# 5-inch deadcat FPV quadcopter frame

**Who and why**
- For pilots who build their own aircraft for filming and freestyle, and want no propellers in the picture.
- Sold through dealers as a bare kit. The builder adds motors, electronics, cameras and battery, so common parts must fit.
- 1,000 kits a year. A premium hobby product: quality comes before the lowest cost.

**Must fit**
- Motors: four M3 screws on a 16 mm circle, 16 N thrust each; propellers up to 129.5 mm.
- Boards: 30.5 and 20 mm squares, M3. Video unit: 30.5 mm M3, 25.5 and 20 mm M2. At least 20 mm clear height.
- Flight camera: 20 mm wide, tilting 10 to 40° upward.
- Action camera: up to 160 g, two 3 mm fingers, M5 cross hole.
- Battery: six cells, up to 240 g, two 20 mm straps, XT60 plug.
- Receiver 11 × 22 × 4.5 mm, satellite module 18 mm square, video antenna stems 3 to 3.5 mm.

**Targets**
- No propeller in a flight camera picture 120° wide.
- Bare frame no heavier than 210 g; aircraft 0.8 kg at take-off.
- Bare frame fits a case space of 270 × 220 × 60 mm.
- A broken arm can be changed with the boards left in place.
- Flown outdoors; lands on grass and hard ground without the frame's screws touching a flat surface.

**The maker**
- A small workshop for cut sheet, machined metal and moulded fittings.
- It cuts no carbon-fibre sheet, and its printer can't run flexible filament.

---

Positions are in millimetres from the centre of the board stack: x to the left, y to the rear, z up from the ground.

## What full throttle does

**1. Load cases.** Four motors give 4 × 16 = 64 N. On 0.8 kg that is 80 N per kilogram aboard. The battery then pulls with 0.24 × 80 = 19 N and the action camera with 0.16 × 80 = 13 N. Each arm carries 16 N at its tip. The frame has no drive of its own; it only locates the builder's motors and cameras.

## Clearing the picture

**2. Motors at (±98.3, −46) and (±84.6, 90).** This gives a 228 mm diagonal. Seen in plan from the flight camera's pivot at y = −76, the front propeller discs begin 68° off the centre line, so a 136° picture is clear. A symmetrical X with the same diagonal puts the motors at ±80.6 and leaves only about 67°.

The motors on one side are 136.7 apart, so 129.5 mm discs pass with 7.2 between them. The frame's tail stays more than 4 outside the rear discs.

## Changing an arm under a live stack

**3. Separate arms between two plates.** A single sheet with four arms has fewer joints, but one broken arm scraps it and the boards must come off. Here the roots lie between a bottom and a middle plate, both 2.5 thick, with two M3 screws per arm.

**4. The stack hangs on the middle plate alone.** If the stack screws ran through the arms, they would have to come out with them. Their heads sit directly under the middle plate, in the arms' 5 mm layer. Each root has a 6.2 wide fork round a 5.7 head. The fork also takes a finger of a central key, which lines up the roots during assembly. With two screws out, the arm slides away diagonally; only a video unit's M3 screw can stand in a rear arm's way.

**5. Arms in 5 mm phenolic laminate.** Carbon sheet is ruled out in this workshop. Aluminium has about twice the density: at the same thicknesses it would turn roughly 91 g of sheet parts into 175 g and break the mass limit. Thinner aluminium arms would fit it, but a crash can leave them bent and the motor out of line.

At the rear arm's worst section, 76 from the motor and 12.6 wide, the stress is 6 × 16 × 76 / (12.6 × 5²) = 23 MPa, about a quarter of the 100 MPa bending strength usual for cotton-cloth phenolic sheet. The grade is still to be fixed, and fatigue and crash loads at the screw holes are to be tested. Stiffness is the weak side: the tip rises by an estimated 3 mm at full thrust. Arms 7.5 thick would cut that to about a third, but add some 24 g and exceed the mass limit: 191 + 24 = 215 g. I keep 5 mm for now. The flex stays open as the main risk, with carbon laminate cut outside as the way out if flight tests fail.

## A nose that holds two cameras

**6. Two milled cheeks in aluminium 7075-T6.** Posts at the nose would need extra camera plates and brackets. One cheek a side, 6.5 thick, joins all three plates, carries the flight camera in a 2 mm web and takes the action camera mount on top. Its screws run in threads cut in the metal. The other corners need only four turned standoffs, 5 in diameter and 22.5 long, which set the clear height.

**7. Flight camera in silicone pads.** The cheeks' inner faces are 22 apart; a 1 mm lip on each side leaves 20. A pivot hole and a curved slot 6 above it give 10 to 40°. The pivot is 10.4 above the bottom plate. A 20 mm high camera with 7 of body behind two screws a side clears the plate at 40° by 10.4 − 7 cos 40° − 7 sin 40° = 0.5. With 10 behind the screws it would touch at about 23°, and at 40° its rear edge sinks 7 cos 40° + 10 sin 40° − 10.4 = 1.4 into the plate's 2.5. So the plate's nose is notched between the cheeks, 21 wide and back to y = −68.5; the edge enters the notch at y = −69.6. A prong 7.7 wide on each side holds the cheek's front screw.

**8. Action camera in a soft fork.** Two 3.2 slots take the fingers. An M5 × 20 bolt and a captive square nut squeeze them, and friction holds the tilt. This bolt is the only moving piece. The satellite module fits in a pocket under the fork's sloping nose.

## Battery, plug and wires

**9. Battery on the top plate.** The plate is 2 thick and has waists for the straps. A 2 mm pad lifts the pack above the 1.65 high screw heads. The flanged XT60 plug sits in the tail, with solder cups open to the front, so its leads run straight to the speed controller.

**10. Wire routes.** Motor wires leave under both ends of each side panel. The receiver sits in a tray below the rear bay, and its antenna crosses two eyelets at the tail. The video antennas stand above them.

## Fittings that must be soft

**11. TPU, injection moulded.** Sleeves grip by stretching, ribs and pegs by being squeezed, and the feet cushion. A rigid print does neither, and the printer can't run flexible filament. The price is eight TPU moulds for 1,000 kits a year.

**12. Four rubber pads under the belly.** The feet and arms alone let the lowest screw heads reach hard ground after a drop of about 3 mm. Each pad is 35 × 7 and 3 thick, so it stands 1.35 deeper than the 1.65 high heads and hangs 0.5 above the ground at rest. One lies behind the nose screws and three under the stack, where they leave every screw free for its key.

## Making

- Arms, key and plates: routed laminate. An arm turned over serves the other side, so two shapes make four arms. Inside corners are rounded for the cutter.
- Cheeks: milled from both sides, tapped, anodised.
- Standoffs: turned in 6061-T6, tapped at both ends, anodised.
- Camera pads: compression-moulded silicone; the soft lips strip out of the mould.
- TPU fittings: pockets thin the feet and the video antenna holder; the camera fork and the receiver tray's screw block stay thick and may show sink marks. Slides form cross holes where the parting can't.
- Battery pad and belly pads: die cut from self-adhesive sheet.
- Bought: plug, screws, nuts and four press nuts.

## Assembly and service

1. Lay the key on the bottom plate, with a spare M3 screw through both pilot holes, and slide in the arms.
2. Fit the press nuts, stack screws, rear standoffs and receiver tray to the middle plate.
3. Lower this deck onto the roots, close it with four M3 × 12 and remove the spare screw.
4. Snap in the capacitor holder. Add the cheeks with their pads, then the middle standoffs.
5. Push on the antenna holders and side panels.
6. Screw down the top plate with its plug and pad, then the action camera mount.
7. Stick the belly pads across the bottom plate and push on the feet.

Screws in metal threads get threadlocker, except the M5 bolt. To change an arm, free its motor and wires and take out its two root screws from below. For a rear arm, also take out the front screw on that side of a video unit on the 30.5 mm pattern.

## Check against the brief

- **Motors and propellers:** fit, but the plug can't feed the full 16 N each (see below). M3 × 8 screws enter the motor by 3; M3 × 10 with washers, through the foot, by 2.7. These outer two clamp through soft TPU, so whether they stay tight is to be tested.
- **120° picture:** met, 136° in plan, and about 127° with the camera at 40° and the discs 25 above the arms.
- **Boards and video unit:** met, all patterns drilled; 22.5 clear height.
- **Flight camera, 10 to 40°:** met, with up to 10 of body behind two screws a side. At 40° the rear edge lies 1.4 deep in the bottom plate's notch, still 6 − 1.4 = 4.6 above the ground. Whether the notched nose stands a crash is to be tested.
- **Action camera:** fits. Its grip at 13 N is to be tested.
- **Battery, straps and plug:** fit. Strap grip at 19 N is to be tested, as is the plug's heating: it is rated for 30 A, 60 A at peak. Full thrust takes at least 1.4 kW, or 64 A at 22.2 V, before any losses, so the XT60 can't carry the full 4 × 16 N: a miss. The client must be asked to choose a larger plug, with a new opening in the top plate, or less thrust. Until that is answered, the kit's instructions must tell the builder to set the speed controller's current limit to 60 / 4 = 15 A a motor, and to draw more than 30 A in all only in short bursts. That costs top thrust. Only 1.15 of plate, 0.65 at its chamfered top, remains behind the plug opening, so the plate's tail must be made longer there.
- **Receiver, satellite module and antennas:** fit; rib grip, and the module's reception with a camera above it, to be tested.
- **210 g:** likely, but not shown. The pieces add up to about 191 g on estimate, only 9% under the limit; to be weighed. The mass budget is 182 g, so the plates or cheeks still have 9 g to lose.
- **0.8 kg at take-off:** to be weighed. Frame, battery and action camera take 0.59 kg, which leaves 0.21 kg for the rest. Four 2207 motors take about 0.13 of that, and 0.08 is little for propellers, boards, video unit and wiring. A full parts list must be added up before release; if it comes out over, the battery or action camera must be lighter.
- **Case space:** met, about 239 × 198 × 51 with feet and fork.
- **Arm change:** met, two screws; the stack stays. A rear arm needs a third screw out if the video unit is on the 30.5 mm pattern; the unit stays on its other three.
- **Landing:** met at rest on flat ground, with the lowest screw heads up to 1.85 above it. In a hard landing the feet and arms give and, without the belly pads, would close this gap: 16 × 1.85 / 3 = 10 N a foot is enough, and a drop of about 3 mm gives that: 0.8 × 9.81 × (3 + 1.85) = 38 N mm, against 4 × 10 × 1.85 / 2 = 37 to bend the arms. The pads can be squeezed by 3 − 1.65 = 1.35 before a head touches. At an estimated 3 MPa the three under the stack, 735 mm² in all, then push back with 3 × 735 × 1.35 / 3 = 992 N and have taken up 992 × 1.35 / 2 = 670 N mm. A level drop of 85 mm gives 0.8 × 9.81 × (85 + 1.85) = 682, against 670 + 37 = 707, but that is under 4% to spare on a guessed stiffness, so on hard ground the target isn't shown. The rubber's grade must be chosen and its stiffness measured, and pads added if it is too soft. Harder and tilted landings, and the pads' hold on wet grass, are to be tested.
- **Outdoors:** to be tested; the laminate's cut edges can take up moisture and must be sealed, which isn't specified yet.
- **Cost:** not costed. The moulds are the largest commitment at 1,000 kits a year.
- **Arm stiffness, main weak spot:** about 3 mm of flex and an estimated 57 Hz resonance, which the motors pass through at 3,400 rpm. This may upset the gyro. No kit should be released before flight tests; if they fail, the arms and plates must be cut outside in carbon laminate.

design.py (build123d, millimetres) builds the pieces and their assembly, and ends with product, the parts list, where each made piece names the folder of its shop programs. Its other words: bodies: what moves as one, the first standing still; joins: how the copies of a body hold; joints: a tree, each at 0 in the pose drawn; holds_by: the pair that keeps a setting, or hand, or load; stops: copies that meet at the end of a range; order: each copy with the way it comes from, and how far; show: about six seconds of the product at work; comes_out: pulls right out; carries: the load of its use; yearly: how many are made in a year; spec: the ratings, loads, sizes and flows of such a product; tools: tool points with their payload. Part 1 of 2:

FILE: design.py
"""Five-inch deadcat FPV quadcopter frame. -y is forward, +x the craft's left; the origin is on the floor under the board stack."""

from functools import cache
from math import copysign, cos, radians, sin, sqrt, tan

from build123d import *


# ---- Materials
CARBON_GRADE = "T700 twill carbon-fibre laminate"
CARBON = "phenolic laminate"
TPU = "TPU"  # 95 Shore A; the fittings work by being soft, so they are moulded in it and have no layer lines
CHEEK_ALLOY, STANDOFF_ALLOY = "aluminium 7075-T6", "aluminium 6061-T6"

# ---- Thicknesses and levels
ARM_T, PLATE_T, TOP_T, PLATE_CHAMFER = 5, 2.5, 2, 0.5
STANDOFF_D, STANDOFF_L, STANDOFF_CHAMFER = 5, 22.5, 0.3
ARM_Z = 6
BOTTOM_Z = ARM_Z - PLATE_T
MIDDLE_Z = ARM_Z + ARM_T
DECK_Z = MIDDLE_Z + PLATE_T
TOP_Z = DECK_Z + STANDOFF_L
ROOF_Z = TOP_Z + TOP_T

# ---- Holes
M2_CLEAR, M25_CLEAR, M3_CLEAR = 2.2, 2.7, 3.2
MOULDED_CLEAR = {2: 2.3, 3: 3.3, 5: 5.3}
TAP_DRILL = {2: 1.6, 3: 2.5}
BLIND_THREAD, BLIND_BORE, DRILL_POINT, THREAD_LEAD = 5.5, 6.4, 118, 0.15
STANDOFF_THREAD, STANDOFF_BORE = 7, 8  # the longest screw reaches 5 into a standoff

# ---- Fits of the soft fittings
PUSH_FIT = 0.05  # a peg, sleeve or pocket is this tight on each side
RIB_R, RIB_GRIP, RIB_LEAD, RIB_PLAY = 0.7, 0.3, 0.6, 0.2  # the builder's parts go in between ribs; grip and play on each side

# ---- Rotor axes (left side) and the direction of each arm
FRONT_MOTOR, FRONT_SWEEP = (98.3, -46), -20.5
REAR_MOTOR, REAR_SWEEP = (84.6, 90), 48
MOTOR_PCD, MOTOR_HOLE, MOTOR_RELIEF = 16, 3.1, 6.4  # standard 22xx motor face: four M3 on a 16 mm circle

# ---- Screw places (left side)
FRONT_NUT, REAR_NUT = (25.7, -17.7), (25.2, 25.3)
MID_POST, REAR_POST = (14.4, 28.1), (12.5, 76.2)
CHEEK_SCREW_X = 14.6
CHEEK_TOE, CHEEK_HEAD = (CHEEK_SCREW_X, -73), (CHEEK_SCREW_X, -32)
CHEEK_HEEL = (CHEEK_SCREW_X, -26.5)
STACK, SMALL_STACK = 30.5, 20  # standard 30.5 and 20 mm board patterns, M3
VIDEO_Y, VIDEO_M2 = 50.8, (25.5, 20)  # standard video unit patterns: 30.5 mm in M3, 25.5 and 20 mm in M2

# ---- Arms. Outlines are corners (x, y, radius); pad and shank are measured from the motor axis, along the arm.
TIP = [(10.3, 7, 4), (16, 5.6, 10), (20.6, 1.7, 3.2)]
MOTOR_PAD = [(-13, 5.3, 22), (-6.3, 9.6, 1.5), (0, 6.4, 5), (6.3, 9.6, 1.5), *TIP]
PEG_SLOT = [(8.3, 2.3, 1.3), (16.6, 1.5, 1.3)]
FRONT_SHANK = [(-71, 6.8, 20), (-47, 4.2, 300)]
REAR_SHANK = [(-76, 6.3, 20), (-48, 4, 330)]
WAIST_X, BULKHEAD_Y, ROOT_END_Y = 22.3, -31.3, 32
FRONT_ARMPIT, FRONT_WAIST = (31.8, -13, 8), [(24.5, -8.2, 6), (WAIST_X, -4, 4)]
BULKHEAD = [(9.6, BULKHEAD_Y, 1), (17.7, BULKHEAD_Y, 1), (20.5, -25.3, 6)]
REAR_WAIST, ROOT_HEEL, ROOT_FLANK = (WAIST_X, 5, 5), (10, ROOT_END_Y, 3), (21.6, ROOT_END_Y, 2)
SEAM, ROOT_SPINE = 0.1, 21  # the roots meet this far off the centre lines, and along this length
FORK_W, FORK_MOUTH = 6.2, 7  # each root forks round a finger of the key and a stack screw's head
KEY_PLAY, KEY_REACH, KEY_THROAT = 0.2, 10.8, 2
KEY_PILOT = (0, 0)  # an M3 screw through this hole holds the key on the bottom plate while the arms go on

# ---- Plates: the left half of each outline, from nose to tail
LOBES = [(33.8, -13.6, 1), *FRONT_WAIST, REAR_WAIST, (34, 21.4, 1), (25.7, 35.5, 1), ROOT_FLANK]
# The bottom plate's nose is notched between the cheeks, for the rear edge of a deep camera at full tilt
BOTTOM_PLATE = [(10.5, -68.5, 1.3), (10.5, -76, 1), (18.2, -76, 1), (18.2, -58.5, 2), (16.9, -56.3, 2), (16.9, -36, 25), (20.5, -25.3, 5), (28.8, -26.9, 1),
                *LOBES, ROOT_HEEL, (6, 27, 3)]
BOTTOM_WINDOW = [(5.8, -37, 1.3), (5.8, -32.8, 1.3), (2.4, -31, 1.3)]  # under the capacitor holder
MIDDLE_PLATE = [(4.5, -25, 2), *BULKHEAD, (27.8, -26.8, 1), *LOBES, (18.8, ROOT_END_Y + 0.4, 1.5), (18.7, 37.8, 2), (16.7, 40.5, 2), (15.9, 62.3, 2),
                (18.8, 65.2, 2), (16.2, 73.5, 4), (15.6, 79.3, 3), (9.6, 79.3, 2.8), (8, 72.9, 2.5)]
LEAD_WINDOW = [(3.4, 30.3, 1.3), (3.4, 35.3, 1.3)]
RECEIVER_WINDOW = [(4.5, 46.5, 2), (4.5, 68.7, 3)]
TOP_PLATE = [(6.5, -30, 2), (11, -36, 1.5), (18.6, -36, 1), (18.3, -25.5, 2), (16.5, -23, 2), (15.5, 19, 4), (18.5, 24, 4), (18.5, 31, 3),
             (15.8, 34.7, 3), (14.4, 67, 6), (16.6, 75.2, 5), (13.9, 85.6, 3), (9.8, 88.4, 3)]

# ---- Battery pad
PAD_T = 2  # thick enough to hold the battery clear of the deck screws' heads
BATTERY_PAD = [(1.5, 15.3, 1), (3.1, 12.8, 1), (3.1, -15.5, 1), (5.8, -19, 1), (9.2, -20.6, 1), (14, -15.6, 1), (14, -8, 1), (12, -4, 1), (11.8, 22, 1),
               (9.7, 25, 2), (9.7, 29, 2), (11, 32, 1), (10.9, 54.5, 1), (12.5, 57, 1), (12.4, 60.5, 1), (9.6, 65.2, 1), (3.1, 60, 1), (3.1, 39.3, 1), (1.5, 36.9, 1)]
PAD_EYE = [(1, 22.2, 0.6), (2.2, 24, 1), (2.2, 28.6, 1), (1, 30.4, 0.6)]

# ---- Belly pads, across the underside of the bottom plate, clear of the screws and of the hex key's holes
BELLY_PAD, BELLY_T = (35, 7, 1), 3  # width, length, corner radius; thick enough to stand deeper than the screws' heads
BELLY_AT = [(0, -63.5), (0, -4), (0, 4), (0, 21)]

# ---- Battery plug: standard XT60E-M, flanged, male
PLUG_Y, PLUG_SCREWS, PLUG_PINS = 83, 20.5, 7.2
PLUG_W, PLUG_D, PLUG_KEY, PLUG_R, PLUG_WALL, PLUG_PLAY, PLUG_PROUD = 15.6, 8.2, 2.4, 1.2, 0.7, 0.15, 1.1
PLUG_BELOW, PLUG_WELL, PLUG_FLANGE_W, PLUG_FLANGE_T = 9, 5, 5.8, 4.5
PIN_D, PIN_TOP, PIN_SLIT = 3.5, 2.5, 0.5
# The cups are half open to the front, so that the 12 AWG leads are soldered in lying level and run straight forward
PIN_CUP_D, PIN_CUP_L, PIN_CUP_ROOF, PIN_COLLAR_T = 4.2, 4.2, 0.5, 1.5

# ---- Camera cheeks, in side view as (y, z, radius); depths run outward from the inner face
CAMERA_W, CAMERA_LIP = 20, 1  # standard 20 mm camera
CHEEK_X = CAMERA_W / 2 + CAMERA_LIP
CHEEK_T, WEB_T, NOSE_RELIEF, CHEEK_CHAMFER = 6.5, 2, 2.7, 0.6
BROW_Y, BROW_FALL = -36.5, 3  # ahead of the top plate the cheek's top falls by this angle
RAIL_FROM, RAIL_RISE = (-78, 27.7), 3.4  # the top rail's underside
STRUT_FOOT, STRUT_RISE, STRUT_DEPTH = (-69.8, ARM_Z), 37.5, 3.8
LEG_FOOT, LEG_LEAN = (-31, DECK_Z), 32.5


def brow(y):
    return TOP_Z - max(BROW_Y - y, 0) * tan(radians(BROW_FALL))


def on_line(start, angle, y):
    """The point at y on a line that rises from start by angle."""
    return (y, start[1] + (y - start[0]) * tan(radians(angle)))


def crossing(a, angle_a, b, angle_b):
    """Where two such lines meet."""
    ta, tb = tan(radians(angle_a)), tan(radians(angle_b))
    return on_line(a, angle_a, (b[1] - a[1] + a[0] * ta - b[0] * tb) / (ta - tb))


RAIL_UNDER, STRUT_UNDER, LEG_FRONT = (RAIL_FROM, RAIL_RISE), (STRUT_FOOT, STRUT_RISE), (LEG_FOOT, 90 + LEG_LEAN)
STRUT_TOP = ((STRUT_FOOT[0], STRUT_FOOT[1] + STRUT_DEPTH), STRUT_RISE)
NOSE_TIP, NOSE_TOP, TOE_BACK, POCKET_SILL = (-90.1, 13.4), (-80.4, brow(-80.4)), -76.8, 9.5
CHEEK = [(*NOSE_TIP, 2), (-81.3, 8, 1.5), (-78.6, BOTTOM_Z, 0), (TOE_BACK, BOTTOM_Z, 0), (TOE_BACK, ARM_Z, 1.5), (*STRUT_FOOT, 1),
         (*crossing(*STRUT_UNDER, *LEG_FRONT), 1.5), (*LEG_FOOT, 0), (-22.5, DECK_Z, 0), (-22.5, 21.5, 2), (-28, 29, 3), (-28, TOP_Z, 0), (BROW_Y, TOP_Z, 0), (*NOSE_TOP, 2)]
POCKET_APEX = (*crossing(*STRUT_TOP, *RAIL_UNDER), 1.3)
CHEEK_POCKET = [(-84.6, 14, 1.4), (-75.6, POCKET_SILL, 2), (*crossing(*STRUT_TOP, (0, POCKET_SILL), 0), 3), POCKET_APEX, (*RAIL_FROM, 1.5)]
CHEEK_WINDOW = [(*on_line(*STRUT_TOP, -67.3), 1.3), POCKET_APEX, (*on_line(*RAIL_UNDER, -71.3), 1.3), (-66.3, 21.3, 5)]
NOSE_STEP = [(-85.4, 5, 0), (-85.2, 15.6, 3), (-75.2, 37, 0), (-96, 37, 0), (-96, 5, 0)]
RAIL_DIP, DIP_FROM, DIP_TO = 1, -66.5, -47
STRUT_DIP, RAMP_FROM, RAMP_TO = 1.2, 10, 16
STRUT_FACE = [(-69, RAMP_TO, 0), (*crossing((0, RAMP_TO), 0, *LEG_FRONT), 0), (*crossing(*RAIL_UNDER, *LEG_FRONT), 1.3), (*on_line(*RAIL_UNDER, -69), 0)]
NOSE_FACET, BROW_FACET, BROW_FACET_END = (0.9, 2.3), (2.2, CHEEK_CHAMFER), -72  # widths at each end of the two tapering bevels
FACET_TIP, DIP_BEVEL_TIP = 3, 1.1  # how deep the bevelling cutter's point runs
STRUT_BEVEL, STRUT_BEVEL_ENDS = 0.5, (-61.5, -47.5)  # along the strut's upper edge
CHEVRONS, CHEVRON_AT, CHEVRON_PITCH, CHEVRON_ARM, CHEVRON_DEPTH = 5, (-62.9, 31), 3.3, (0.9, 1.1), 0.3  # grooves in the top rail
PANEL_SCREW = (-35.2, 23.8)

# ---- Camera pads, in side view: a pear with a pivot hole below and a slot above
PAD_WAIST = [(-78.8, 27.3, 3.2), (-78.9, 19.8, 8), (-80.1, 14.1, 3.2), (-74.2, 11.5, 3.2), (-72.4, 16.4, 4), (-67.8, 18.7, 3.1), (-70.7, 24.5, 4)]
CAMERA_PIVOT, CAMERA_SCREWS, CAMERA_TILT = (-76, 16.4), 6, (10, 40)  # the slot lets the camera look up by these angles
# A 20 mm camera with two screws a side takes hole and slot: with 7 mm of body behind them it clears the bottom plate by 0.5 at full tilt,
# and with 10 mm its rear edge sinks 1.4 into the plate's notch.
# One with a single screw a side takes the slot's front end, 16.3 above the plate, and clears it by 2.2 with 10 mm of body behind.
PAD_LIP, PAD_EDGE_R = 0.8, 0.4
PAD_SQUEEZE = 0.1  # the web squeezes the waist and each lip
CAMERA_SCREW = 2  # M1.6 or M2 camera screws

# ---- Action camera mount, measured from its rear screws along the cheeks' tops
MOUNT_Y, MOUNT_SCREWS, MOUNT_BASE_T = -42.3, 28, 3
MOUNT_BASE = [(9.3, -33.8, 0), (15.3, -33.8, 1), (17.9, -31.6, 1), (17.9, -24, 0.5), (16.6, -23.3, 0.5), (16.6, -5.5, 1), (17.9, -3.2, 1), (17.9, 3, 1), (15.6, 5, 1)]
MOUNT_SIDE = [(-35.6, 0, 0), (5, 0, 0), (5, 4.6, 1), (-2.7, 15.8, 4), (-37.6, 7.4, 0)]
MOUNT_HALF, MOUNT_CORNER = 10.2, 0.9
FORK_TAPER, FORK_CHEEK = 6.5, [(-17.5, 0), (8, 0), (8, 14), (-11.8, 14)]  # the fork's sides lean in by this angle, over this area
PIVOT_Y, PIVOT_Z = -6.3, 8.5
FINGER, FINGER_SLOT, FINGER_R = 3, 3.2, 7.7  # standard GoPro-type fork, for fingers of radius 7.5
BOLT_SEAT, NUT_SEAT, SEAT_PLAY = 8.6, 7.2, 0.2
NUT_TURN = 6  # the nut's pocket leans with the roof, which leaves 1.7 of wall over both its upper corners
GPS_W, GPS_ROOM = 18, [(-34.6, 0), (-16.3, 0), (-16.3, 10.8), (-34.6, 6.6)]  # for an 18 mm satellite module
GPS_RIBS = (-30, -21)
GPS_PUSH_Y, GPS_PUSH_D = -21, 2.4  # a hex key pushes the module out through this hole in the roof

# ---- Sleeves: a push fit on the standoffs, and pinched between the middle and top plates
SLEEVE_BORE, SLEEVE_D, SLEEVE_LEAD = STANDOFF_D - 2 * PUSH_FIT, 7.6, 0.4
SLEEVE_PINCH = 0.2
SLEEVE_TOP = TOP_Z + SLEEVE_PINCH

# ---- Side panels, in side view as (y, z)
PANEL_X, PANEL_WALL, PANEL_BULGE, PANEL_TOP = 21.5, 1.3, 2.8, TOP_Z - 0.3
PANEL_NOSE, PANEL_TAIL = ((-30, PANEL_TOP), (-27, 18.2)), ((24.3, 17.6), (26.3, PANEL_TOP))
PANEL = [*PANEL_NOSE, (-22, 18), (-15, 16.6), (-13.5, DECK_Z), (8, DECK_Z), (11.5, 17.2), *PANEL_TAIL, (18, PANEL_TOP), (16, 33), (-20.5, 33), (-23, PANEL_TOP)]
BULGE_ROOT = [(-26.4, 12), (21.5, 12), (23.3, 26.5), (18, 32.4), (-20.8, 32.4), (-26.4, 26.4)]
BULGE_FACE = [(-21.3, 12), (14.5, 12), (19.2, 28.5), (2, 28.5), (-23.4, 27.2)]
BULGE_WEDGE = [(-22.1, 29.2)]  # the head of a slim facet between the blister's face and its roof
BULGE_INSET = 0.5
PANEL_TAB = [(-33.6, PANEL_TOP, 0.5), (-34.2, 30.6, 4), (-38.8, 25.5, 3), (-36.8, 20.2, 2.5), (-27.2, 19.4, 0), (*PANEL_NOSE[0], 0)]
VENTS, VENT_L, VENT_PITCH, VENT_Z = 3, 3.8, 5.2, 27.3

# ---- Antenna holders at the tail: one plan, two side views
SEAM_Z, TAIL_IN, TAIL_OUT = DECK_Z + 7.6, 11, 14.2
TAIL_PLAN = [(8.7, 73.8, 1), (10.7, 71.8, 1), (14.3, 71.8, 1), (16.3, 73.8, 1), (16.3, 78, 3), (14.5, 83.6, 1), (15.1, 85.6, 1), (TAIL_OUT, 87.5, 1), (TAIL_OUT, 107, 0), (TAIL_IN, 107, 0), (TAIL_IN, 82, 2), (8.7, 79, 3)]
TAIL_FROM, TAIL_KNEE = 70, (93.1, SEAM_Z, 0)
EYELET_SIDE = [(TAIL_FROM, DECK_Z, 0), (91.5, DECK_Z, 1), (97.2, 9.9, 0.5), (97.2, 6.1, 1), (101.2, 3.4, 2), (105.4, 6.2, 2), (105.3, 12.6, 1), TAIL_KNEE, (TAIL_FROM, SEAM_Z, 0)]
EYELET, EYELET_D, TIE_HOLE, TIE_HOLE_D = (101.8, 8.9), 4, (98.6, 13.4), 2
BAR_Y, BAR_W, BAR_H = 82, 2.6, 2  # it lies low, 7.3 under the plug's cups
LEAD_RING_D, LEAD_RING_BORE, LEAD_RING_SLIT, LEAD_RING_Z = 5, 2.2, 1, 12.2  # the antenna's 1.13 mm lead is pressed in through the slit
WING_SIDE = [(TAIL_FROM, SEAM_Z, 0), TAIL_KNEE, (96.7, 30.2, 0.4), (85, SLEEVE_TOP, 0.4), (TAIL_FROM, SLEEVE_TOP, 0)]
BLOCK_FROM, BLOCK_HALF = 88, 9
ANTENNA_BLOCK = [(BLOCK_FROM, SEAM_Z, 0), TAIL_KNEE, (101.4, 27.6, 0.5), (102.2, 29.7, 0.5), (91, 34.8, 0.5), (BLOCK_FROM, 34.8, 0)]
ANTENNA_AT, ANTENNA_LEAN, ANTENNA_LEAD = (5.4, 96.4, 32.3), 25, 0.4
ANTENNA_STEM, ANTENNA_D, ANTENNA_RIB_Y = 3, 3.7, 93.6  # a stem of 3 to 3.5 is gripped between two ribs in each bore
BLOCK_CORE, WING_CORE, WING_CORE_AT = (4, 7, 9), (4, 2.8, 10), (10.6, 90.5)  # pockets from below keep the walls even: width, length, depth

# ---- Receiver holder under the rear bay
TRAY_FROM, TRAY_TO, TRAY_H, TRAY_WALL, TRAY_NOTCH = 37.4, 69, 6, 1.4, 3
RECEIVER_W, RECEIVER_ROOM, RECEIVER_RIBS = 11, 24, (52, 59)  # for a receiver 11 wide, to 22 long and to 4.5 thick
TRAY_PLAY, TRAY_RIB_L = 0.5, 4
TRAY_SCREW, TRAY_PILOT = (4, 40.4), 1.6

# ---- Capacitor holder, buttoned into the bottom plate behind the flight camera; a cable tie passes through its two slots
HOLDER = [(4.4, -37.9, 1), (7.8, -39.1, 1), (8.9, -36, 1), (7.2, -33, 1), (2.5, -30.2, 1)]
HOLDER_T, HOLDER_EDGE = 2.2, 0.4
TIE_SLOT_AT, TIE_SLOT = (3.4, -34.6), (2.2, 2.8, 0.5)  # width, length, corner radius
BARB, BARB_T = 0.5, 1.4

# ---- Feet, measured from the motor axis
SOLE_T, GUARD_T, GUARD_H, GUARD_FROM, GUARD_PLAY = 1.8, 1.6, 4.5, 11.7, 0.2
PEG_H, PEG_LEAD = 4.8, 0.3
SKID_CORE_AT, SKID_CORE_D = (14.6, 0), 5  # a pocket lets the skid give
SOLE = [(-2.5, 6.6, 1), (1, 6.8, 3), (6.3, 9.6, 1.5), (GUARD_FROM + 1, 7, 0)]
SKID_TOP = [(9.3, 7.6, 1), (16.3, 6.4, 6), (21.3, 1.9, 3)]
SKID_BOTTOM = [(10.2, 6.3, 1), (15.4, 5.3, 6), (19.9, 1.5, 3)]

# ---- Bought fasteners
BUTTON_HEAD = {3: (5.7, 1.65, 2), 2.5: (4.7, 1.4, 1.5)}  # ISO 7380: diameter, height, key
WASHER_D, WASHER_T, WASHER_SCREW_L = 7, 0.5, 8  # ISO 10673 captive washer
PRESS_HOLE, PRESS_SHANK_L, PRESS_FLANGE, PRESS_FLANGE_T = 4.2, 2, 5.5, 1
KNURL_D, KNURL_ROOT, KNURL_TEETH = 4.5, 4, 18
TAPPER_D, TAPPER_L, TAPPER_HEAD, TAPPER_SINK, TAPPER_PITCH = 2, 8, 3.8, 0.1, 0.8  # countersunk, so that the video unit lies flat over it
NYLON_NUT_AF, NYLON_NUT_T = 5.5, 2.4
BOLT_D, BOLT_L, BOLT_HEAD, BOLT_HEAD_T, BOLT_PITCH = 5, 20, 10.4, 1.8, 0.8
SQUARE_NUT, SQUARE_NUT_T = 8, 4  # DIN 557 M5

UP = (Align.CENTER, Align.CENTER, Align.MIN)
DOWN = (Align.CENTER, Align.CENTER, Align.MAX)


# ---------------------------------------------------------------- sketches and patterns

def outline(corners, plane=Plane.XY):
    """A face through corners (x, y) or (x, y, radius)."""
    points, radii = [c[:2] for c in corners], [c[2] if len(c) > 2 else 0 for c in corners]
    with BuildSketch(plane) as sketch:
        with BuildLine():
            if any(radii):
                FilletPolyline(*points, radius=radii, close=True)
            else:
                Polyline(*points, close=True)
        make_face()
    return sketch.sketch


def grown(corners, by, plane=Plane.XY):
    """The face through corners (x, y, radius), made larger all round."""
    points = [Vector(c[:2]) for c in corners]
    ways = [(b - a).normalized() for a, b in zip(points, points[1:] + points[:1])]
    hand = copysign(1, sum(a.cross(b).Z for a, b in zip(points, points[1:] + points[:1])))
    moved = []
    for point, (_, _, r), before, after in zip(points, corners, ways[-1:] + ways, ways):
        mitre = (before + after).cross(Vector(0, 0, hand)) / (1 + before.dot(after))
        moved.append((*tuple(point + mitre * by)[:2], r and r + by * hand * copysign(1, before.cross(after).Z)))
    return outline(moved, plane)


def about_y(half):
    return half + [(-x, y, r) for x, y, r in reversed(half)]


def about_x(half):
    return half + [(x, -y, r) for x, y, r in reversed(half)]


def pair(*places):
    """Each place on the left and on the right."""
    return [(side * x, y) for x, y in places for side in (1, -1)]


def square(pitch, y=0):
    return pair((pitch / 2, y - pitch / 2), (pitch / 2, y + pitch / 2))


def turned(corners, angle, about=(0, 0)):
    """Corners measured from the point about, along the direction angle."""
    c, s = cos(radians(angle)), sin(radians(angle))
    return [((x - about[0]) * c + (y - about[1]) * s, (y - about[1]) * c - (x - about[0]) * s, *rest) for x, y, *rest in corners]


def tapped_hole(d, thread, bore):
    """A drilled, countersunk and tapped hole, from z = 0 down."""
    core = TAP_DRILL[d] / 2
    section = [(0, 0), (d / 2 + THREAD_LEAD, 0), (d / 2, -THREAD_LEAD), (d / 2, -thread), (core, -thread), (core, -bore), (0, -bore - core / tan(radians(DRILL_POINT / 2)))]
    with BuildPart() as hole:
        revolve(outline(section, Plane.XZ), Axis.Z)
    return hole.part


def grip_rib(length):
    """A round rib from z = 0 up, tapered at its leading end."""
    with BuildPart() as rib:
        Cylinder(RIB_R, length, align=UP)
        chamfer(rib.edges().sort_by(Axis.Z)[-1], RIB_LEAD)
    return rib.part


MOTOR_HOLES = [turned([(MOTOR_PCD / 2, 0)], angle)[0] for angle in (45, -45, 135, -135)]
PLUG_SECTION = about_x([(-PLUG_W / 2, PLUG_D / 2, PLUG_R), (PLUG_W / 2 - PLUG_KEY, PLUG_D / 2, PLUG_R), (PLUG_W / 2, PLUG_D / 2 - PLUG_KEY, PLUG_R)])
MOUNT_HOLES = pair((CHEEK_SCREW_X, 0), (CHEEK_SCREW_X, -MOUNT_SCREWS))


# ---------------------------------------------------------------- carbon pieces

def root_fork():
    """The forked end of the rear left root, from the cross seam round to the spine."""
    half = FORK_W / 2
    prong = [(FORK_MOUTH, SEAM * sqrt(2) - FORK_MOUTH, 0.5), (FORK_MOUTH, -half, 0.8), (STACK / sqrt(2) + half, -half, half - 0.1)]
    return turned(about_x(prong), -45)


def arm(corners, screws):
    """An arm about its motor axis. Turned over, it serves the other side."""
    with BuildPart() as part:
        extrude(outline(corners), ARM_T)
        extrude(outline(about_x(PEG_SLOT)), ARM_T, mode=Mode.SUBTRACT)
        with Locations((0, 0, ARM_T)):
            Hole(MOTOR_RELIEF / 2)
            with Locations(*MOTOR_HOLES):
                Hole(MOTOR_HOLE / 2)
            with Locations(*screws):
                Hole(M3_CLEAR / 2)
    return part.part


def make_front_arm():
    fork = [(x, -y, r) for x, y, r in root_fork()]
    root = [FRONT_ARMPIT, *FRONT_WAIST, (WAIST_X, -SEAM, 0.5), *fork, (SEAM, -ROOT_SPINE, 1), *BULKHEAD]
    blade = about_x(FRONT_SHANK + MOTOR_PAD)[::-1]
    return arm(turned(root, FRONT_SWEEP, FRONT_MOTOR) + blade, turned([FRONT_NUT, CHEEK_HEEL], FRONT_SWEEP, FRONT_MOTOR))


def make_rear_arm():
    root = [REAR_WAIST, (WAIST_X, SEAM, 0.5), *root_fork(), (SEAM, ROOT_SPINE, 1), ROOT_HEEL, ROOT_FLANK]
    blade = about_x(REAR_SHANK + MOTOR_PAD)
    return arm(turned(root, REAR_SWEEP, REAR_MOTOR) + blade, turned([REAR_NUT, MID_POST], REAR_SWEEP, REAR_MOTOR))


def make_arm_key():
    half = (FORK_W - KEY_PLAY) / 2
    finger = [(KEY_REACH, -half, 1), (KEY_REACH, half, 1), (half, half, KEY_THROAT)]
    with BuildPart() as part:
        extrude(outline([corner for k in range(4) for corner in turned(finger, -90 * k)]), ARM_T)
        with Locations((*KEY_PILOT, ARM_T)):
            Hole(M3_CLEAR / 2)
    return part.part


def plate(half, thickness, windows, holes):
    """A symmetric plate, chamfered round its upper edge and its windows; holes: {diameter: places}."""
    with BuildPart() as part:
        extrude(outline(about_y(half)), thickness)
        for window in windows:
            extrude(outline(about_y(window)), thickness, mode=Mode.SUBTRACT)
        chamfer(part.edges().group_by(Axis.Z)[-1], PLATE_CHAMFER)
        for d, places in holes.items():
            with Locations(*[(x, y, thickness) for x, y in places]):
                Hole(d / 2)
    return part.part


def make_bottom_plate():
    key_holes = square(STACK) + square(SMALL_STACK)  # a hex key reaches the stack screws' heads
    holes = {M3_CLEAR: pair(CHEEK_TOE, CHEEK_HEEL, FRONT_NUT, REAR_NUT, MID_POST) + key_holes + [KEY_PILOT]}
    return plate(BOTTOM_PLATE, PLATE_T, [BOTTOM_WINDOW], holes)


def make_middle_plate():
    holes = {M3_CLEAR: pair(CHEEK_HEEL, MID_POST, REAR_POST) + square(STACK) + square(SMALL_STACK) + square(STACK, VIDEO_Y),
             M2_CLEAR: [place for pitch in VIDEO_M2 for place in square(pitch, VIDEO_Y)],
             PRESS_HOLE: pair(FRONT_NUT, REAR_NUT)}
    with BuildPart() as part:
        add(plate(MIDDLE_PLATE, PLATE_T, [LEAD_WINDOW, RECEIVER_WINDOW], holes))
        with Locations(*[(x, y, PLATE_T) for x, y in pair(TRAY_SCREW)]):
            CounterSinkHole(M2_CLEAR / 2, TAPPER_HEAD / 2 + TAPPER_SINK, counter_sink_angle=90)
    return part.part


def make_top_plate():
    holes = {M3_CLEAR: pair(CHEEK_HEAD, MID_POST, REAR_POST), M25_CLEAR: pair((PLUG_SCREWS / 2, PLUG_Y))}
    with BuildPart() as part:
        add(plate(TOP_PLATE, TOP_T, [], holes))
        extrude(grown(PLUG_SECTION, PLUG_PLAY, Plane((0, PLUG_Y, 0))), TOP_T, mode=Mode.SUBTRACT)
    return part.part


# ---------------------------------------------------------------- aluminium pieces

def cheek_bevels():
    """Straight 45 degree bevels, as the path of the cutter's point: from, to, level."""
    def beside(a, b, offsets, past=0.0):
        a, b = Vector(a), Vector(b)
        out = (b - a).normalized().rotate(Axis.Z, 90)
        a, b = a + out * offsets[0], b + out * offsets[1]
        run = (b - a).normalized() * past
        return a - run, b + run

    dip = [(y, brow(y)) for y in (DIP_FROM + 1, DIP_TO)]
    brow_end = (BROW_FACET_END, brow(BROW_FACET_END))
    strut = [on_line(*STRUT_TOP, y) for y in STRUT_BEVEL_ENDS]
    return [(*beside(NOSE_TIP, NOSE_TOP, [FACET_TIP - w for w in NOSE_FACET], FACET_TIP), CHEEK_T - FACET_TIP),
            (*beside(NOSE_TOP, brow_end, [FACET_TIP - w for w in BROW_FACET], FACET_TIP), CHEEK_T - FACET_TIP),
            (*beside(*dip, [DIP_BEVEL_TIP - CHEEK_CHAMFER] * 2), CHEEK_T - RAIL_DIP - DIP_BEVEL_TIP),
            (*beside(*strut, [DIP_BEVEL_TIP - STRUT_BEVEL] * 2), CHEEK_T - STRUT_DIP - DIP_BEVEL_TIP)]


def chevrons():
    """The row of grooves along the top rail: upper end, point and lower end of each."""
    back, up = CHEVRON_ARM
    points = [Vector(on_line(CHEVRON_AT, RAIL_RISE, CHEVRON_AT[0] + k * CHEVRON_PITCH)) for k in range(CHEVRONS)]
    return [(point + Vector(back, up), point, point + Vector(back, -up)) for point in points]


def bevel_cut(a, b, level, reach=FACET_TIP + 0.5):
    """What a 90 degree cutter sweeps from a to b."""
    with BuildPart() as cut:
        with BuildSketch(Plane.XY.offset(level)):
            SlotCenterPoint((a + b) / 2, b, 2 * reach)
        extrude(amount=reach)
        chamfer(cut.edges().group_by(Axis.Z)[0], reach - 0.01)
    return cut.part


def cheek_holes():
    """The cheek's tapped holes: mouth, direction, thread, its depth, drilled depth."""
    depth = CHEEK_SCREW_X - CHEEK_X
    down = (sin(radians(BROW_FALL)), -cos(radians(BROW_FALL)), 0)
    front = MOUNT_Y - MOUNT_SCREWS * cos(radians(BROW_FALL))
    toe, rail = POCKET_SILL - ARM_Z, brow(front) - on_line(*RAIL_UNDER, front)[1]
    through = lambda wall: (wall + 1.2, wall + 2.2)
    return [((CHEEK_TOE[1], ARM_Z, depth), (0, 1, 0), 3, *through(toe)),
            ((CHEEK_HEEL[1], DECK_Z, depth), (0, 1, 0), 3, BLIND_THREAD, BLIND_BORE),
            ((CHEEK_HEAD[1], TOP_Z, depth), (0, -1, 0), 3, BLIND_THREAD, BLIND_BORE),
            ((MOUNT_Y, brow(MOUNT_Y), depth), down, 3, BLIND_THREAD, BLIND_BORE),
            ((front, brow(front), depth), down, 3, *through(rail)),
            ((*PANEL_SCREW, CHEEK_T), (0, 0, -1), 2, *through(CHEEK_T))]


@cache
def make_left_cheek():
    level, above = Plane.XY.offset, CHEEK_T + 1
    with BuildPart() as part:
        extrude(outline(CHEEK), CHEEK_T)
        chamfer(part.edges().group_by(Axis.Z)[-1], CHEEK_CHAMFER)
        # the web that carries the camera pad, and the window behind it
        extrude(outline(CHEEK_POCKET, level(WEB_T)), CHEEK_T, mode=Mode.SUBTRACT)
        extrude(outline(CHEEK_WINDOW), CHEEK_T, mode=Mode.SUBTRACT)
        extrude(outline(PAD_WAIST), CHEEK_T, mode=Mode.SUBTRACT)
        # the nose is relieved inside, for the lens
        extrude(outline(NOSE_STEP), NOSE_RELIEF, mode=Mode.SUBTRACT)
        # the strut steps in by a ramp, the top rail between its screws
        extrude(outline(STRUT_FACE, level(CHEEK_T - STRUT_DIP)), CHEEK_T, mode=Mode.SUBTRACT)
        ramp = [(RAMP_FROM, CHEEK_T), (RAMP_TO, CHEEK_T - STRUT_DIP), (RAMP_TO, above), (RAMP_FROM, above)]
        extrude(outline(ramp, Plane.YZ.offset(STRUT_FOOT[0])), DIP_TO - STRUT_FOOT[0], mode=Mode.SUBTRACT)
        dip = [(DIP_FROM, CHEEK_T - RAIL_DIP), (DIP_TO, CHEEK_T - RAIL_DIP), (DIP_TO + RAIL_DIP + 1, above), (DIP_FROM, above)]
        extrude(outline(dip, Plane.XZ.offset(-TOP_Z)), TOP_Z - RAIL_FROM[1], mode=Mode.SUBTRACT)
        for bevel in cheek_bevels():
            add(bevel_cut(*bevel), mode=Mode.SUBTRACT)
        for upper, point, lower in chevrons():
            for end in (upper, lower):
                add(bevel_cut(point, end, CHEEK_T - RAIL_DIP - CHEVRON_DEPTH, 2 * CHEVRON_DEPTH), mode=Mode.SUBTRACT)
        for mouth, way, *sizes in cheek_holes():
            with Locations(Plane(mouth, z_dir=-Vector(way))):
                add(tapped_hole(*sizes), mode=Mode.SUBTRACT)
    return part.part


def make_right_cheek():
    return mirror(make_left_cheek(), Plane.XY)


def make_standoff():
    with BuildPart() as part:
        Cylinder(STANDOFF_D / 2, STANDOFF_L, align=UP)
        chamfer(part.edges().filter_by(GeomType.CIRCLE), STANDOFF_CHAMFER)
        with Locations(Plane.XY.offset(STANDOFF_L), -Plane.XY):
            add(tapped_hole(3, STANDOFF_THREAD, STANDOFF_BORE), mode=Mode.SUBTRACT)
    return part.part


# ---------------------------------------------------------------- soft pieces

@cache
def make_camera_pad():
    """A grommet: its waist sits in the cheek's web, a lip on each side."""
    low, high = CAMERA_TILT
    with BuildPart() as part:
        extrude(grown(PAD_WAIST, PAD_LIP, Plane.XY.offset(PAD_SQUEEZE)), -CAMERA_LIP - PAD_SQUEEZE)
        extrude(grown(PAD_WAIST, PAD_SQUEEZE), WEB_T)
        extrude(grown(PAD_WAIST, PAD_LIP, Plane.XY.offset(WEB_T - PAD_SQUEEZE)), CAMERA_LIP + PAD_SQUEEZE)
        rims = part.edges().group_by(Axis.Z)
        fillet(rims[0] + rims[-1], PAD_EDGE_R)
        with BuildSketch():
            with Locations(CAMERA_PIVOT):
                Circle(CAMERA_SCREW / 2)
            with BuildLine(mode=Mode.PRIVATE):
                swing = CenterArc(CAMERA_PIVOT, CAMERA_SCREWS, 90 - high, high - low)
            SlotArc(swing, CAMERA_SCREW)
        extrude(amount=CHEEK_T, both=True, mode=Mode.SUBTRACT)
    return part.part


def make_belly_pad():
    with BuildPart() as part:
        with BuildSketch():
            RectangleRounded(*BELLY_PAD)
        extrude(amount=BELLY_T)
    return part.part


def make_battery_pad():
    with BuildPart() as part:
        extrude(outline(about_y(BATTERY_PAD)), PAD_T)
        extrude(outline(about_y(PAD_EYE)), PAD_T, mode=Mode.SUBTRACT)
    return part.part


# ---------------------------------------------------------------- TPU fittings

def make_foot():
    """About the motor axis, with the arm's underside at z = 0. It shares the two outer motor screws:
    the kit's M3 x 10 with washers there and its M3 x 8 at the inner two reach 2.7 and 3 into the motor."""
    tip = about_x([(0, TIP[0][1] + 2, 0), *TIP])
    sole = Plane.XY.offset(-SOLE_T)
    with BuildPart() as part:
        extrude(grown(tip, GUARD_PLAY + GUARD_T, sole), SOLE_T + GUARD_H)
        extrude(grown(tip, GUARD_PLAY), GUARD_H, mode=Mode.SUBTRACT)
        split(bisect_by=Plane.YZ.offset(GUARD_FROM))
        extrude(outline(about_x(SOLE)), -SOLE_T)
        loft([outline(about_x(SKID_BOTTOM), Plane.XY.offset(-ARM_Z)), outline(about_x(SKID_TOP), sole)], ruled=True)
        with BuildSketch(sole), Locations(SKID_CORE_AT):
            Circle(SKID_CORE_D / 2)
        extrude(amount=-ARM_Z, mode=Mode.SUBTRACT)
        extrude(grown(about_x(PEG_SLOT), PUSH_FIT), PEG_H)
        chamfer(part.edges().group_by(Axis.Z)[-1], PEG_LEAD)
        Hole(MOTOR_RELIEF / 2)
        with Locations(*MOTOR_HOLES[:2]):
            Hole(MOULDED_CLEAR[3] / 2)
    return part.part


def make_action_camera_mount():
    taper = radians(FORK_TAPER)
    with BuildPart() as part:
        extrude(outline(MOUNT_SIDE, Plane.YZ), MOUNT_HALF, both=True)
        chamfer(part.edges().filter_by(lambda e: abs(e.center().X) > 1).group_by(Axis.Y)[0], MOUNT_CORNER)
        for side in (1, -1):
            flank = Plane((side * MOUNT_HALF, 0, MOUNT_BASE_T), x_dir=(0, 1, 0), z_dir=(cos(taper), 0, side * sin(taper)))
            extrude(outline(FORK_CHEEK, flank), side * MOUNT_BASE_T, mode=Mode.SUBTRACT)
        extrude(outline(about_y(MOUNT_BASE)), MOUNT_BASE_T)
        with Locations(*MOUNT_HOLES):
            Hole(MOULDED_CLEAR[3] / 2)
        # the satellite module is pushed up between four ribs, which hang from the pocket's roof
        extrude(outline(GPS_ROOM, Plane.YZ), GPS_W / 2 + RIB_PLAY, both=True, mode=Mode.SUBTRACT)
        (front, low), (back, high) = GPS_ROOM[3], GPS_ROOM[2]
        for x, y in pair(*[(GPS_W / 2 - RIB_GRIP + RIB_R, y) for y in GPS_RIBS]):
            top = low + (high - low) * (y + RIB_R - front) / (back - front)
            with Locations(Location((x, y, top), (180, 0, 0))):
                add(grip_rib(top))
        with Locations((0, GPS_PUSH_Y)):
            Hole(GPS_PUSH_D / 2)
        # two slots for the camera's fingers
        with Locations(*[(side * (FINGER + FINGER_SLOT) / 2, PIVOT_Y - FINGER_R, PIVOT_Z - FINGER_R) for side in (1, -1)]):
            Box(FINGER_SLOT, 3 * FINGER_R, 3 * FINGER_R, align=(Align.CENTER, Align.MIN, Align.MIN), mode=Mode.SUBTRACT)
        # the bolt's hole, a seat for its head on the left and a pocket for the square nut on the right
        with BuildSketch(Plane.YZ), Locations((PIVOT_Y, PIVOT_Z)):
            Circle(MOULDED_CLEAR[BOLT_D] / 2)
        extrude(amount=MOUNT_HALF, both=True, mode=Mode.SUBTRACT)
        with BuildSketch(Plane.YZ.offset(BOLT_SEAT)), Locations((PIVOT_Y, PIVOT_Z)):
            Circle(BOLT_HEAD / 2 + SEAT_PLAY)
        extrude(amount=BOLT_HEAD_T, mode=Mode.SUBTRACT)
        with BuildSketch(Plane.YZ.offset(-NUT_SEAT)), Locations((PIVOT_Y, PIVOT_Z)):
            Rectangle(SQUARE_NUT - 2 * PUSH_FIT, SQUARE_NUT - 2 * PUSH_FIT, NUT_TURN)
        extrude(amount=-SQUARE_NUT_T, mode=Mode.SUBTRACT)
    return part.part


def sleeve_bore():
    """The bore that is pushed over a standoff, from z = 0 up, with a lead-in below."""
    r, length = SLEEVE_BORE / 2, SLEEVE_TOP - DECK_Z
    with BuildPart() as bore:
        revolve(outline([(0, 0), (r + SLEEVE_LEAD, 0), (r, SLEEVE_LEAD), (r, length), (0, length)], Plane.XZ), Axis.Z)
    return bore.part


def bulge(inset, depth):
    """The panel's faceted blister, which makes room for the speed controller's solder joints."""
    eaves, ridge = BULGE_FACE[2][1], BULGE_ROOT[3][1]
    on_roof = PANEL_X + PANEL_BULGE * (ridge - BULGE_WEDGE[0][1]) / (ridge - eaves)
    levels = ((BULGE_ROOT, PANEL_X), (BULGE_WEDGE, on_roof), (BULGE_FACE, PANEL_X + PANEL_BULGE))
    with BuildPart() as blister:
        ConvexPolyhedron([(y - inset * y / abs(y), z - inset, x - depth) for corners, x in levels for y, z in corners])
    return blister.part


@cache
def make_left_side_panel():
    """In side view, with z the distance from the frame's middle. Motor wires pass under both ends."""
    level, inner, tab = Plane.XY.offset, PANEL_X - PANEL_WALL, CHEEK_X + CHEEK_T
    post = Plane((MID_POST[1], DECK_Z, MID_POST[0]), z_dir=(0, 1, 0))
    behind = lambda edge, by: [*edge, *[(y + by, z) for y, z in reversed(edge)]]
    with BuildPart() as part:
        extrude(outline(PANEL, level(inner)), PANEL_WALL)
        add(bulge(0, 0))
        add(bulge(BULGE_INSET, PANEL_WALL), mode=Mode.SUBTRACT)
        extrude(outline(PANEL, level(inner)), 2 * PANEL_BULGE, mode=Mode.INTERSECT)
        # a vented step leads in to the tab on the cheek
        extrude(outline(behind(PANEL_NOSE, PANEL_WALL), level(tab)), inner - tab)
        with BuildSketch(level(tab)), Locations((PANEL_NOSE[0][0], VENT_Z)), GridLocations(0, VENT_PITCH, 1, VENTS):
            Rectangle(2 * (PANEL_NOSE[1][0] - PANEL_NOSE[0][0] + PANEL_WALL), VENT_L)
        extrude(amount=inner - tab, mode=Mode.SUBTRACT)
        extrude(outline(PANEL_TAB, level(tab)), PANEL_WALL)
        with Locations(PANEL_SCREW):
            Hole(MOULDED_CLEAR[2] / 2, PANEL_X)
        # a web leads in to the sleeve on the middle standoff
        extrude(outline(behind(PANEL_TAIL, -PANEL_WALL), level(MID_POST[0])), inner - MID_POST[0])
        with Locations(post):
            Cylinder(SLEEVE_D / 2, SLEEVE_TOP - DECK_Z, align=UP)
            add(sleeve_bore(), mode=Mode.SUBTRACT)
    return part.part


def make_right_side_panel():
    return mirror(make_left_side_panel(), Plane.XY)


def tail_sleeves(side_view, bottom):
    """Two sleeves on the rear standoffs, each running back into a side wall."""
    with BuildPart() as part:
        extrude(outline(TAIL_PLAN), ROOF_Z)
        extrude(outline(side_view, Plane.YZ), 2 * TAIL_OUT, mode=Mode.INTERSECT)
        with Locations((*REAR_POST, bottom)):
            add(sleeve_bore(), mode=Mode.SUBTRACT)
        mirror(about=Plane.YZ)
    return part.part


def make_receiver_antenna_holder():
    with BuildPart() as part:
        add(tail_sleeves(EYELET_SIDE, DECK_Z))
        # a cross bar with a slit ring for the antenna's lead
        with BuildSketch(Plane.XZ.offset(-BAR_Y)):
            with Locations((0, DECK_Z)):
                Rectangle(2 * TAIL_IN, BAR_H, align=(Align.CENTER, Align.MIN))
            with Locations((0, LEAD_RING_Z)):
                Circle(LEAD_RING_D / 2)
                Rectangle(LEAD_RING_D, DECK_Z - LEAD_RING_Z, align=(Align.CENTER, Align.MIN))
                Circle(LEAD_RING_BORE / 2, mode=Mode.SUBTRACT)
                Rectangle(LEAD_RING_SLIT, LEAD_RING_D, align=(Align.CENTER, Align.MAX), mode=Mode.SUBTRACT)
        extrude(amount=-BAR_W)
        # the T antenna lies across both eyelets
        with BuildSketch(Plane.YZ):
            with Locations(EYELET):
                Circle(EYELET_D / 2)
            with Locations(TIE_HOLE):
                Circle(TIE_HOLE_D / 2)
        extrude(amount=TAIL_OUT, both=True, mode=Mode.SUBTRACT)
    return part.part


def antenna_seat():
    """The room for a video antenna, from its mouth at the origin: a leaning bore, open below ahead of the mouth, with a rib on each flank."""
    lean, r, height = radians(ANTENNA_LEAN), ANTENNA_D / 2, ANTENNA_AT[2] - SEAM_Z
    rib_y = ANTENNA_RIB_Y - ANTENNA_AT[1]
    with BuildPart() as seat:
        with Locations(Rot(-ANTENNA_LEAN, 0, 0)):
            Cylinder(r, 3 * height)
            with Locations((0, 0, -ANTENNA_LEAD)):
                Cone(r, r + 2 * ANTENNA_LEAD, 2 * ANTENNA_LEAD, align=UP)
        extrude(outline([(0, 0), (-height * tan(lean), -height), (0, -height)], Plane.YZ), r, both=True)
        with Locations(*pair((ANTENNA_STEM / 2 - RIB_GRIP + RIB_R, rib_y))):
            Cylinder(RIB_R, 3 * height, mode=Mode.SUBTRACT)
    return seat.part


def make_video_antenna_holder():
    x, y, z = ANTENNA_AT
    with BuildPart() as part:
        extrude(outline(WING_SIDE, Plane.YZ), TAIL_IN, both=True)
        split(bisect_by=Plane.XZ.offset(-BLOCK_FROM), keep=Keep.BOTTOM)
        add(tail_sleeves(WING_SIDE, SEAM_Z))
        extrude(outline(ANTENNA_BLOCK, Plane.YZ), BLOCK_HALF, both=True)
        with Locations((x, y, z), (-x, y, z)):
            add(antenna_seat(), mode=Mode.SUBTRACT)
        with Locations((0, y, SEAM_Z)):
            Box(*BLOCK_CORE, align=(Align.CENTER, Align.MAX, Align.MIN), mode=Mode.SUBTRACT)
        with Locations(*[(*place, SEAM_Z) for place in pair(WING_CORE_AT)]):
            Box(*WING_CORE, align=UP, mode=Mode.SUBTRACT)
        # room for the plug's flange
        with BuildSketch(Plane.XY.offset(SLEEVE_TOP)), Locations((0, PLUG_Y)):
            SlotCenterToCenter(PLUG_SCREWS, PLUG_FLANGE_W + 2 * SEAT_PLAY)
        extrude(amount=-SLEEVE_PINCH - PLUG_FLANGE_T - 2 * SEAT_PLAY, mode=Mode.SUBTRACT)
    return part.part


def make_receiver_holder():
    """A tray under the rear bay, with the middle plate as its lid and its rim at z = 0. Four ribs grip the receiver."""
    room, floor = RECEIVER_W + 2 * TRAY_PLAY, TRAY_WALL - TRAY_H
    with BuildPart() as part:
        with BuildSketch(), Locations((0, TRAY_TO)):
            RectangleRounded(room + 2 * TRAY_WALL, TRAY_TO - TRAY_FROM, TRAY_WALL, align=(Align.CENTER, Align.MAX))
        extrude(amount=-TRAY_H)
        # the pocket, and a notch in its rear wall for the antenna's lead
        with BuildSketch(), Locations((0, TRAY_TO - TRAY_WALL)):
            RectangleRounded(room, RECEIVER_ROOM, TRAY_PLAY, align=(Align.CENTER, Align.MAX))
            Rectangle(TRAY_NOTCH, 2 * TRAY_WALL)
        extrude(amount=floor, mode=Mode.SUBTRACT)
        with Locations(*[(x, y, floor) for x, y in pair(*[(RECEIVER_W / 2 - RIB_GRIP + RIB_R, y) for y in RECEIVER_RIBS])]):
            add(grip_rib(TRAY_RIB_L))
        with Locations(*pair(TRAY_SCREW)):
            Hole(TRAY_PILOT / 2)
    return part.part


def make_capacitor_holder():
    """The bottom plate's top is at z = 0; the waist fills its window, and a barb catches under it."""
    window = about_y(BOTTOM_WINDOW)
    with BuildPart() as part:
        extrude(outline(about_y(HOLDER)), HOLDER_T)
        chamfer(part.edges().group_by(Axis.Z)[-1], HOLDER_EDGE)
        extrude(grown(window, PUSH_FIT), -PLATE_T)
        extrude(grown(window, BARB, Plane.XY.offset(-PLATE_T)), -BARB_T)
        chamfer(part.edges().group_by(Axis.Z)[0], BARB + PUSH_FIT)
        with BuildSketch(), Locations(*pair(TIE_SLOT_AT)):
            RectangleRounded(*TIE_SLOT)
        extrude(amount=PLATE_T + BARB_T, both=True, mode=Mode.SUBTRACT)
    return part.part

# ---------------------------------------------------------------- bought parts

def make_plug():
    """The XT60's nylon body, with the face of its flange at z = 0."""
    top = TOP_T + PLUG_PROUD
    with BuildPart() as part:
        extrude(outline(PLUG_SECTION, Plane.XY.offset(top)), -top - PLUG_BELOW)
        with BuildSketch():
            SlotCenterToCenter(PLUG_SCREWS, PLUG_FLANGE_W)
        extrude(amount=-PLUG_FLANGE_T)
        extrude(grown(PLUG_SECTION, -PLUG_WALL, Plane.XY.offset(top)), -top - PLUG_WELL, mode=Mode.SUBTRACT)
        with Locations(*pair((PLUG_SCREWS / 2, 0))):
            Cylinder(2.5 / 2, PLUG_FLANGE_T, align=DOWN, mode=Mode.SUBTRACT)
        with Locations(*pair((PLUG_PINS / 2, 0))):
            Hole(PIN_D / 2)
            with Locations((0, 0, -(PLUG_WELL + PLUG_BELOW) / 2)):
                Cylinder(PIN_CUP_D / 2, PIN_COLLAR_T, mode=Mode.SUBTRACT)
    return part.part


def make_plug_pin():
    """A split pin with a half-open solder cup; the body is moulded round its collar."""
    with BuildPart() as part:
        with Locations((0, 0, PIN_TOP)):
            Cylinder(PIN_D / 2, PIN_TOP + PLUG_BELOW, align=DOWN)
            fillet(part.edges().sort_by(Axis.Z)[-1], PIN_D / 3)
            for angle in (0, 90):
                Box(PIN_SLIT, PIN_D + 1, PLUG_WELL, rotation=(0, 0, angle), align=DOWN, mode=Mode.SUBTRACT)
        with Locations((0, 0, -(PLUG_WELL + PLUG_BELOW) / 2)):
            Cylinder(PIN_CUP_D / 2, PIN_COLLAR_T)
        with Locations((0, 0, -PLUG_BELOW)):
            Cylinder(PIN_CUP_D / 2, PIN_CUP_L, align=DOWN)
        with Locations((0, 0, -PLUG_BELOW - PIN_CUP_L)):
            Cylinder(PIN_D / 2, PIN_CUP_L - PIN_CUP_ROOF, align=UP, mode=Mode.SUBTRACT)
            Box(PIN_CUP_D, PIN_CUP_D, PIN_CUP_L - PIN_CUP_ROOF, align=(Align.CENTER, Align.MAX, Align.MIN), mode=Mode.SUBTRACT)
    return part.part


def shank(d, length):
    with BuildPart() as part:
        Cylinder(d / 2, length, align=DOWN)
        chamfer(part.edges().sort_by(Axis.Z)[0], 0.12 * d)
    return part.part


def hex_socket(across, top, depth):
    with BuildPart() as part:
        with BuildSketch(Plane.XY.offset(top)):
            RegularPolygon(across / 2, 6, major_radius=False)
        extrude(amount=-depth)
    return part.part


def make_button_screw(d, length, washer=0.0):
    """ISO 7380; with washer, the thickness of a captive one under the head."""
    across, height, key = BUTTON_HEAD[d]
    rim, top = washer + 0.15 * height, washer + height
    with BuildPart() as part:
        with BuildSketch(Plane.XZ):
            with BuildLine():
                Polyline((0.7 * key, top), (0, top), (0, 0), (across / 2, 0), (across / 2, rim))
                RadiusArc((across / 2, rim), (0.7 * key, top), -0.55 * across)
            make_face()
        revolve(axis=Axis.Z)
        add(shank(d, length - washer))
        if washer:
            Cylinder(WASHER_D / 2, washer, align=UP)
        add(hex_socket(key, top, 0.7 * height), mode=Mode.SUBTRACT)
    return part.part


def make_panel_screw():
    """ISO 7045 M2 x 4."""
    with BuildPart() as part:
        Cylinder(2, 1.6, align=UP)
        fillet(part.edges().sort_by(Axis.Z)[-1], 0.9)
        add(shank(2, 4))
        with Locations((0, 0, 1.6)):
            for angle in (0, 90):
                Box(2, 0.5, 1, rotation=(0, 0, angle), align=DOWN, mode=Mode.SUBTRACT)
    return part.part


def make_tray_screw():
    """Countersunk and self-tapping, with the top of its head at z = 0."""
    r, head = TAPPER_D / 2, TAPPER_HEAD / 2
    with BuildPart() as part:
        revolve(outline([(0, 0), (head, 0), (r, r - head), (r, r - TAPPER_L), (r / 4, -TAPPER_L), (0, -TAPPER_L)], Plane.XZ), Axis.Z)
        for angle in (0, 90):
            Box(TAPPER_D, r / 2, r / 2, rotation=(0, 0, angle), align=DOWN, mode=Mode.SUBTRACT)
    return part.part


def make_pivot_bolt():
    with BuildPart() as part:
        Cylinder(BOLT_HEAD / 2, BOLT_HEAD_T, align=UP)
        chamfer(part.edges().sort_by(Axis.Z)[-1], BOLT_HEAD_T / 2)
        add(shank(BOLT_D, BOLT_L))
        add(hex_socket(3, BOLT_HEAD_T, 2.5), mode=Mode.SUBTRACT)
    return part.part


def make_square_nut():
    with BuildPart() as part:
        Box(SQUARE_NUT, SQUARE_NUT, SQUARE_NUT_T, align=UP)
        chamfer(part.edges().group_by(Axis.Z)[0], SQUARE_NUT_T / 10)
        Hole(BOLT_D / 2)
    return part.part


def make_press_nut():
    with BuildPart() as part:
        Cylinder(PRESS_FLANGE / 2, PRESS_FLANGE_T, align=UP)
        chamfer(part.edges().sort_by(Axis.Z)[-1], PRESS_FLANGE_T / 4)
        knurl = [turned([((KNURL_D, KNURL_ROOT)[k % 2] / 2, 0)], 180 * k / KNURL_TEETH)[0] for k in range(2 * KNURL_TEETH)]
        extrude(outline(knurl), PRESS_SHANK_L, dir=(0, 0, -1))
        Hole(3 / 2)
    return part.part


def make_nylon_nut():
    with BuildPart() as part:
        with BuildSketch():
            RegularPolygon(NYLON_NUT_AF / 2, 6, major_radius=False)
            Circle(3 / 2, mode=Mode.SUBTRACT)
        extrude(amount=NYLON_NUT_T)
    return part.part


# ---------------------------------------------------------------- assembly

SEATS = [Location((side * x, y, ARM_Z), 90 + side * (sweep - 90)) for (x, y), sweep in ((FRONT_MOTOR, FRONT_SWEEP), (REAR_MOTOR, REAR_SWEEP)) for side in (1, -1)]
MOUNT = Location((0, MOUNT_Y, brow(MOUNT_Y)), (BROW_FALL, 0, 0))
PIVOT = MOUNT * Location((0, PIVOT_Y, PIVOT_Z))
PLUG = Location((0, PLUG_Y, TOP_Z))

if __name__ == "__main__":
    turned_over = Location((0, 0, ARM_T), (180, 0, 0))
    to_left, to_right = Rot(0, 90, 0), Rot(0, -90, 0)
    side_view = lambda x: Plane.YZ.offset(x).location
    from_above = lambda z, places: [Location((x, y, z)) for x, y in places]
    from_below = lambda z, places: [Location((x, y, z), (180, 0, 0)) for x, y in places]
    panel_seat = CHEEK_X + CHEEK_T + PANEL_WALL

    front_arm, rear_arm, foot, standoff, camera_pad = make_front_arm(), make_rear_arm(), make_foot(), make_standoff(), make_camera_pad()
    belly_pad = make_belly_pad()
    m3x6, m3x12, m3x14, m3x22 = (make_button_screw(3, length) for length in (6, 12, 14, 22))
    washer_screw, plug_screw, panel_screw = make_button_screw(3, WASHER_SCREW_L, WASHER_T), make_button_screw(2.5, 6), make_panel_screw()
    press_nut, nylon_nut, plug_pin, tray_screw = make_press_nut(), make_nylon_nut(), make_plug_pin(), make_tray_screw()

    assembly = Compound(children=[
        Location((0, 0, MIDDLE_Z)) * make_middle_plate(),  # Middle plate-1
        Location((0, 0, BOTTOM_Z)) * make_bottom_plate(),  # Bottom plate-1
        Location((0, 0, TOP_Z)) * make_top_plate(),  # Top plate-1
        Location((0, 0, ARM_Z), 45) * make_arm_key(),  # Arm key-1
        SEATS[0] * front_arm,  # Front arm-1
        SEATS[1] * turned_over * front_arm,  # Front arm-2
        SEATS[2] * rear_arm,  # Rear arm-1
        SEATS[3] * turned_over * rear_arm,  # Rear arm-2
        *[seat * foot for seat in SEATS],  # Foot
        side_view(CHEEK_X) * make_left_cheek(),  # Left cheek-1
        side_view(-CHEEK_X) * make_right_cheek(),  # Right cheek-1
        *[side_view(x) * camera_pad for x in (CHEEK_X, -CHEEK_X - WEB_T)],  # Camera pad
        *[place * standoff for place in from_above(DECK_Z, pair(MID_POST, REAR_POST))],  # Standoff
        side_view(0) * make_left_side_panel(),  # Left side panel-1
        side_view(0) * make_right_side_panel(),  # Right side panel-1
        MOUNT * make_action_camera_mount(),  # Action camera mount-1
        Location() * make_receiver_antenna_holder(),  # Receiver antenna holder-1
        Location() * make_video_antenna_holder(),  # Video antenna holder-1
        Location((0, 0, MIDDLE_Z)) * make_receiver_holder(),  # Receiver holder-1
        Location((0, 0, ARM_Z)) * make_capacitor_holder(),  # Capacitor holder-1
        Location((0, 0, ROOF_Z)) * make_battery_pad(),  # Battery pad-1
        *[place * belly_pad for place in from_below(BOTTOM_Z, BELLY_AT)],  # Belly pad
        PLUG * make_plug(),  # Plug-1
        *[PLUG * place * plug_pin for place in from_above(0, pair((PLUG_PINS / 2, 0)))],  # Plug pin
        *[PLUG * place * plug_screw for place in from_above(TOP_T, pair((PLUG_SCREWS / 2, 0)))],  # Plug screw
        *[place * press_nut for place in from_above(DECK_Z, pair(FRONT_NUT, REAR_NUT))],  # Press nut
        *[place * m3x12 for place in from_below(BOTTOM_Z, pair(FRONT_NUT, REAR_NUT))],  # Arm screw
        *[place * m3x14 for place in from_below(BOTTOM_Z, pair(CHEEK_HEEL, MID_POST))],  # Root screw
        *[place * m3x22 for place in from_below(MIDDLE_Z, square(STACK))],  # Stack screw
        *[place * nylon_nut for place in from_above(DECK_Z, square(STACK))],  # Stack nut
        *[place * m3x6 for place in from_above(ROOF_Z, pair(CHEEK_HEAD, MID_POST, REAR_POST))],  # Plate screw
        *[place * m3x6 for place in from_below(BOTTOM_Z, pair(CHEEK_TOE))],  # Plate screw
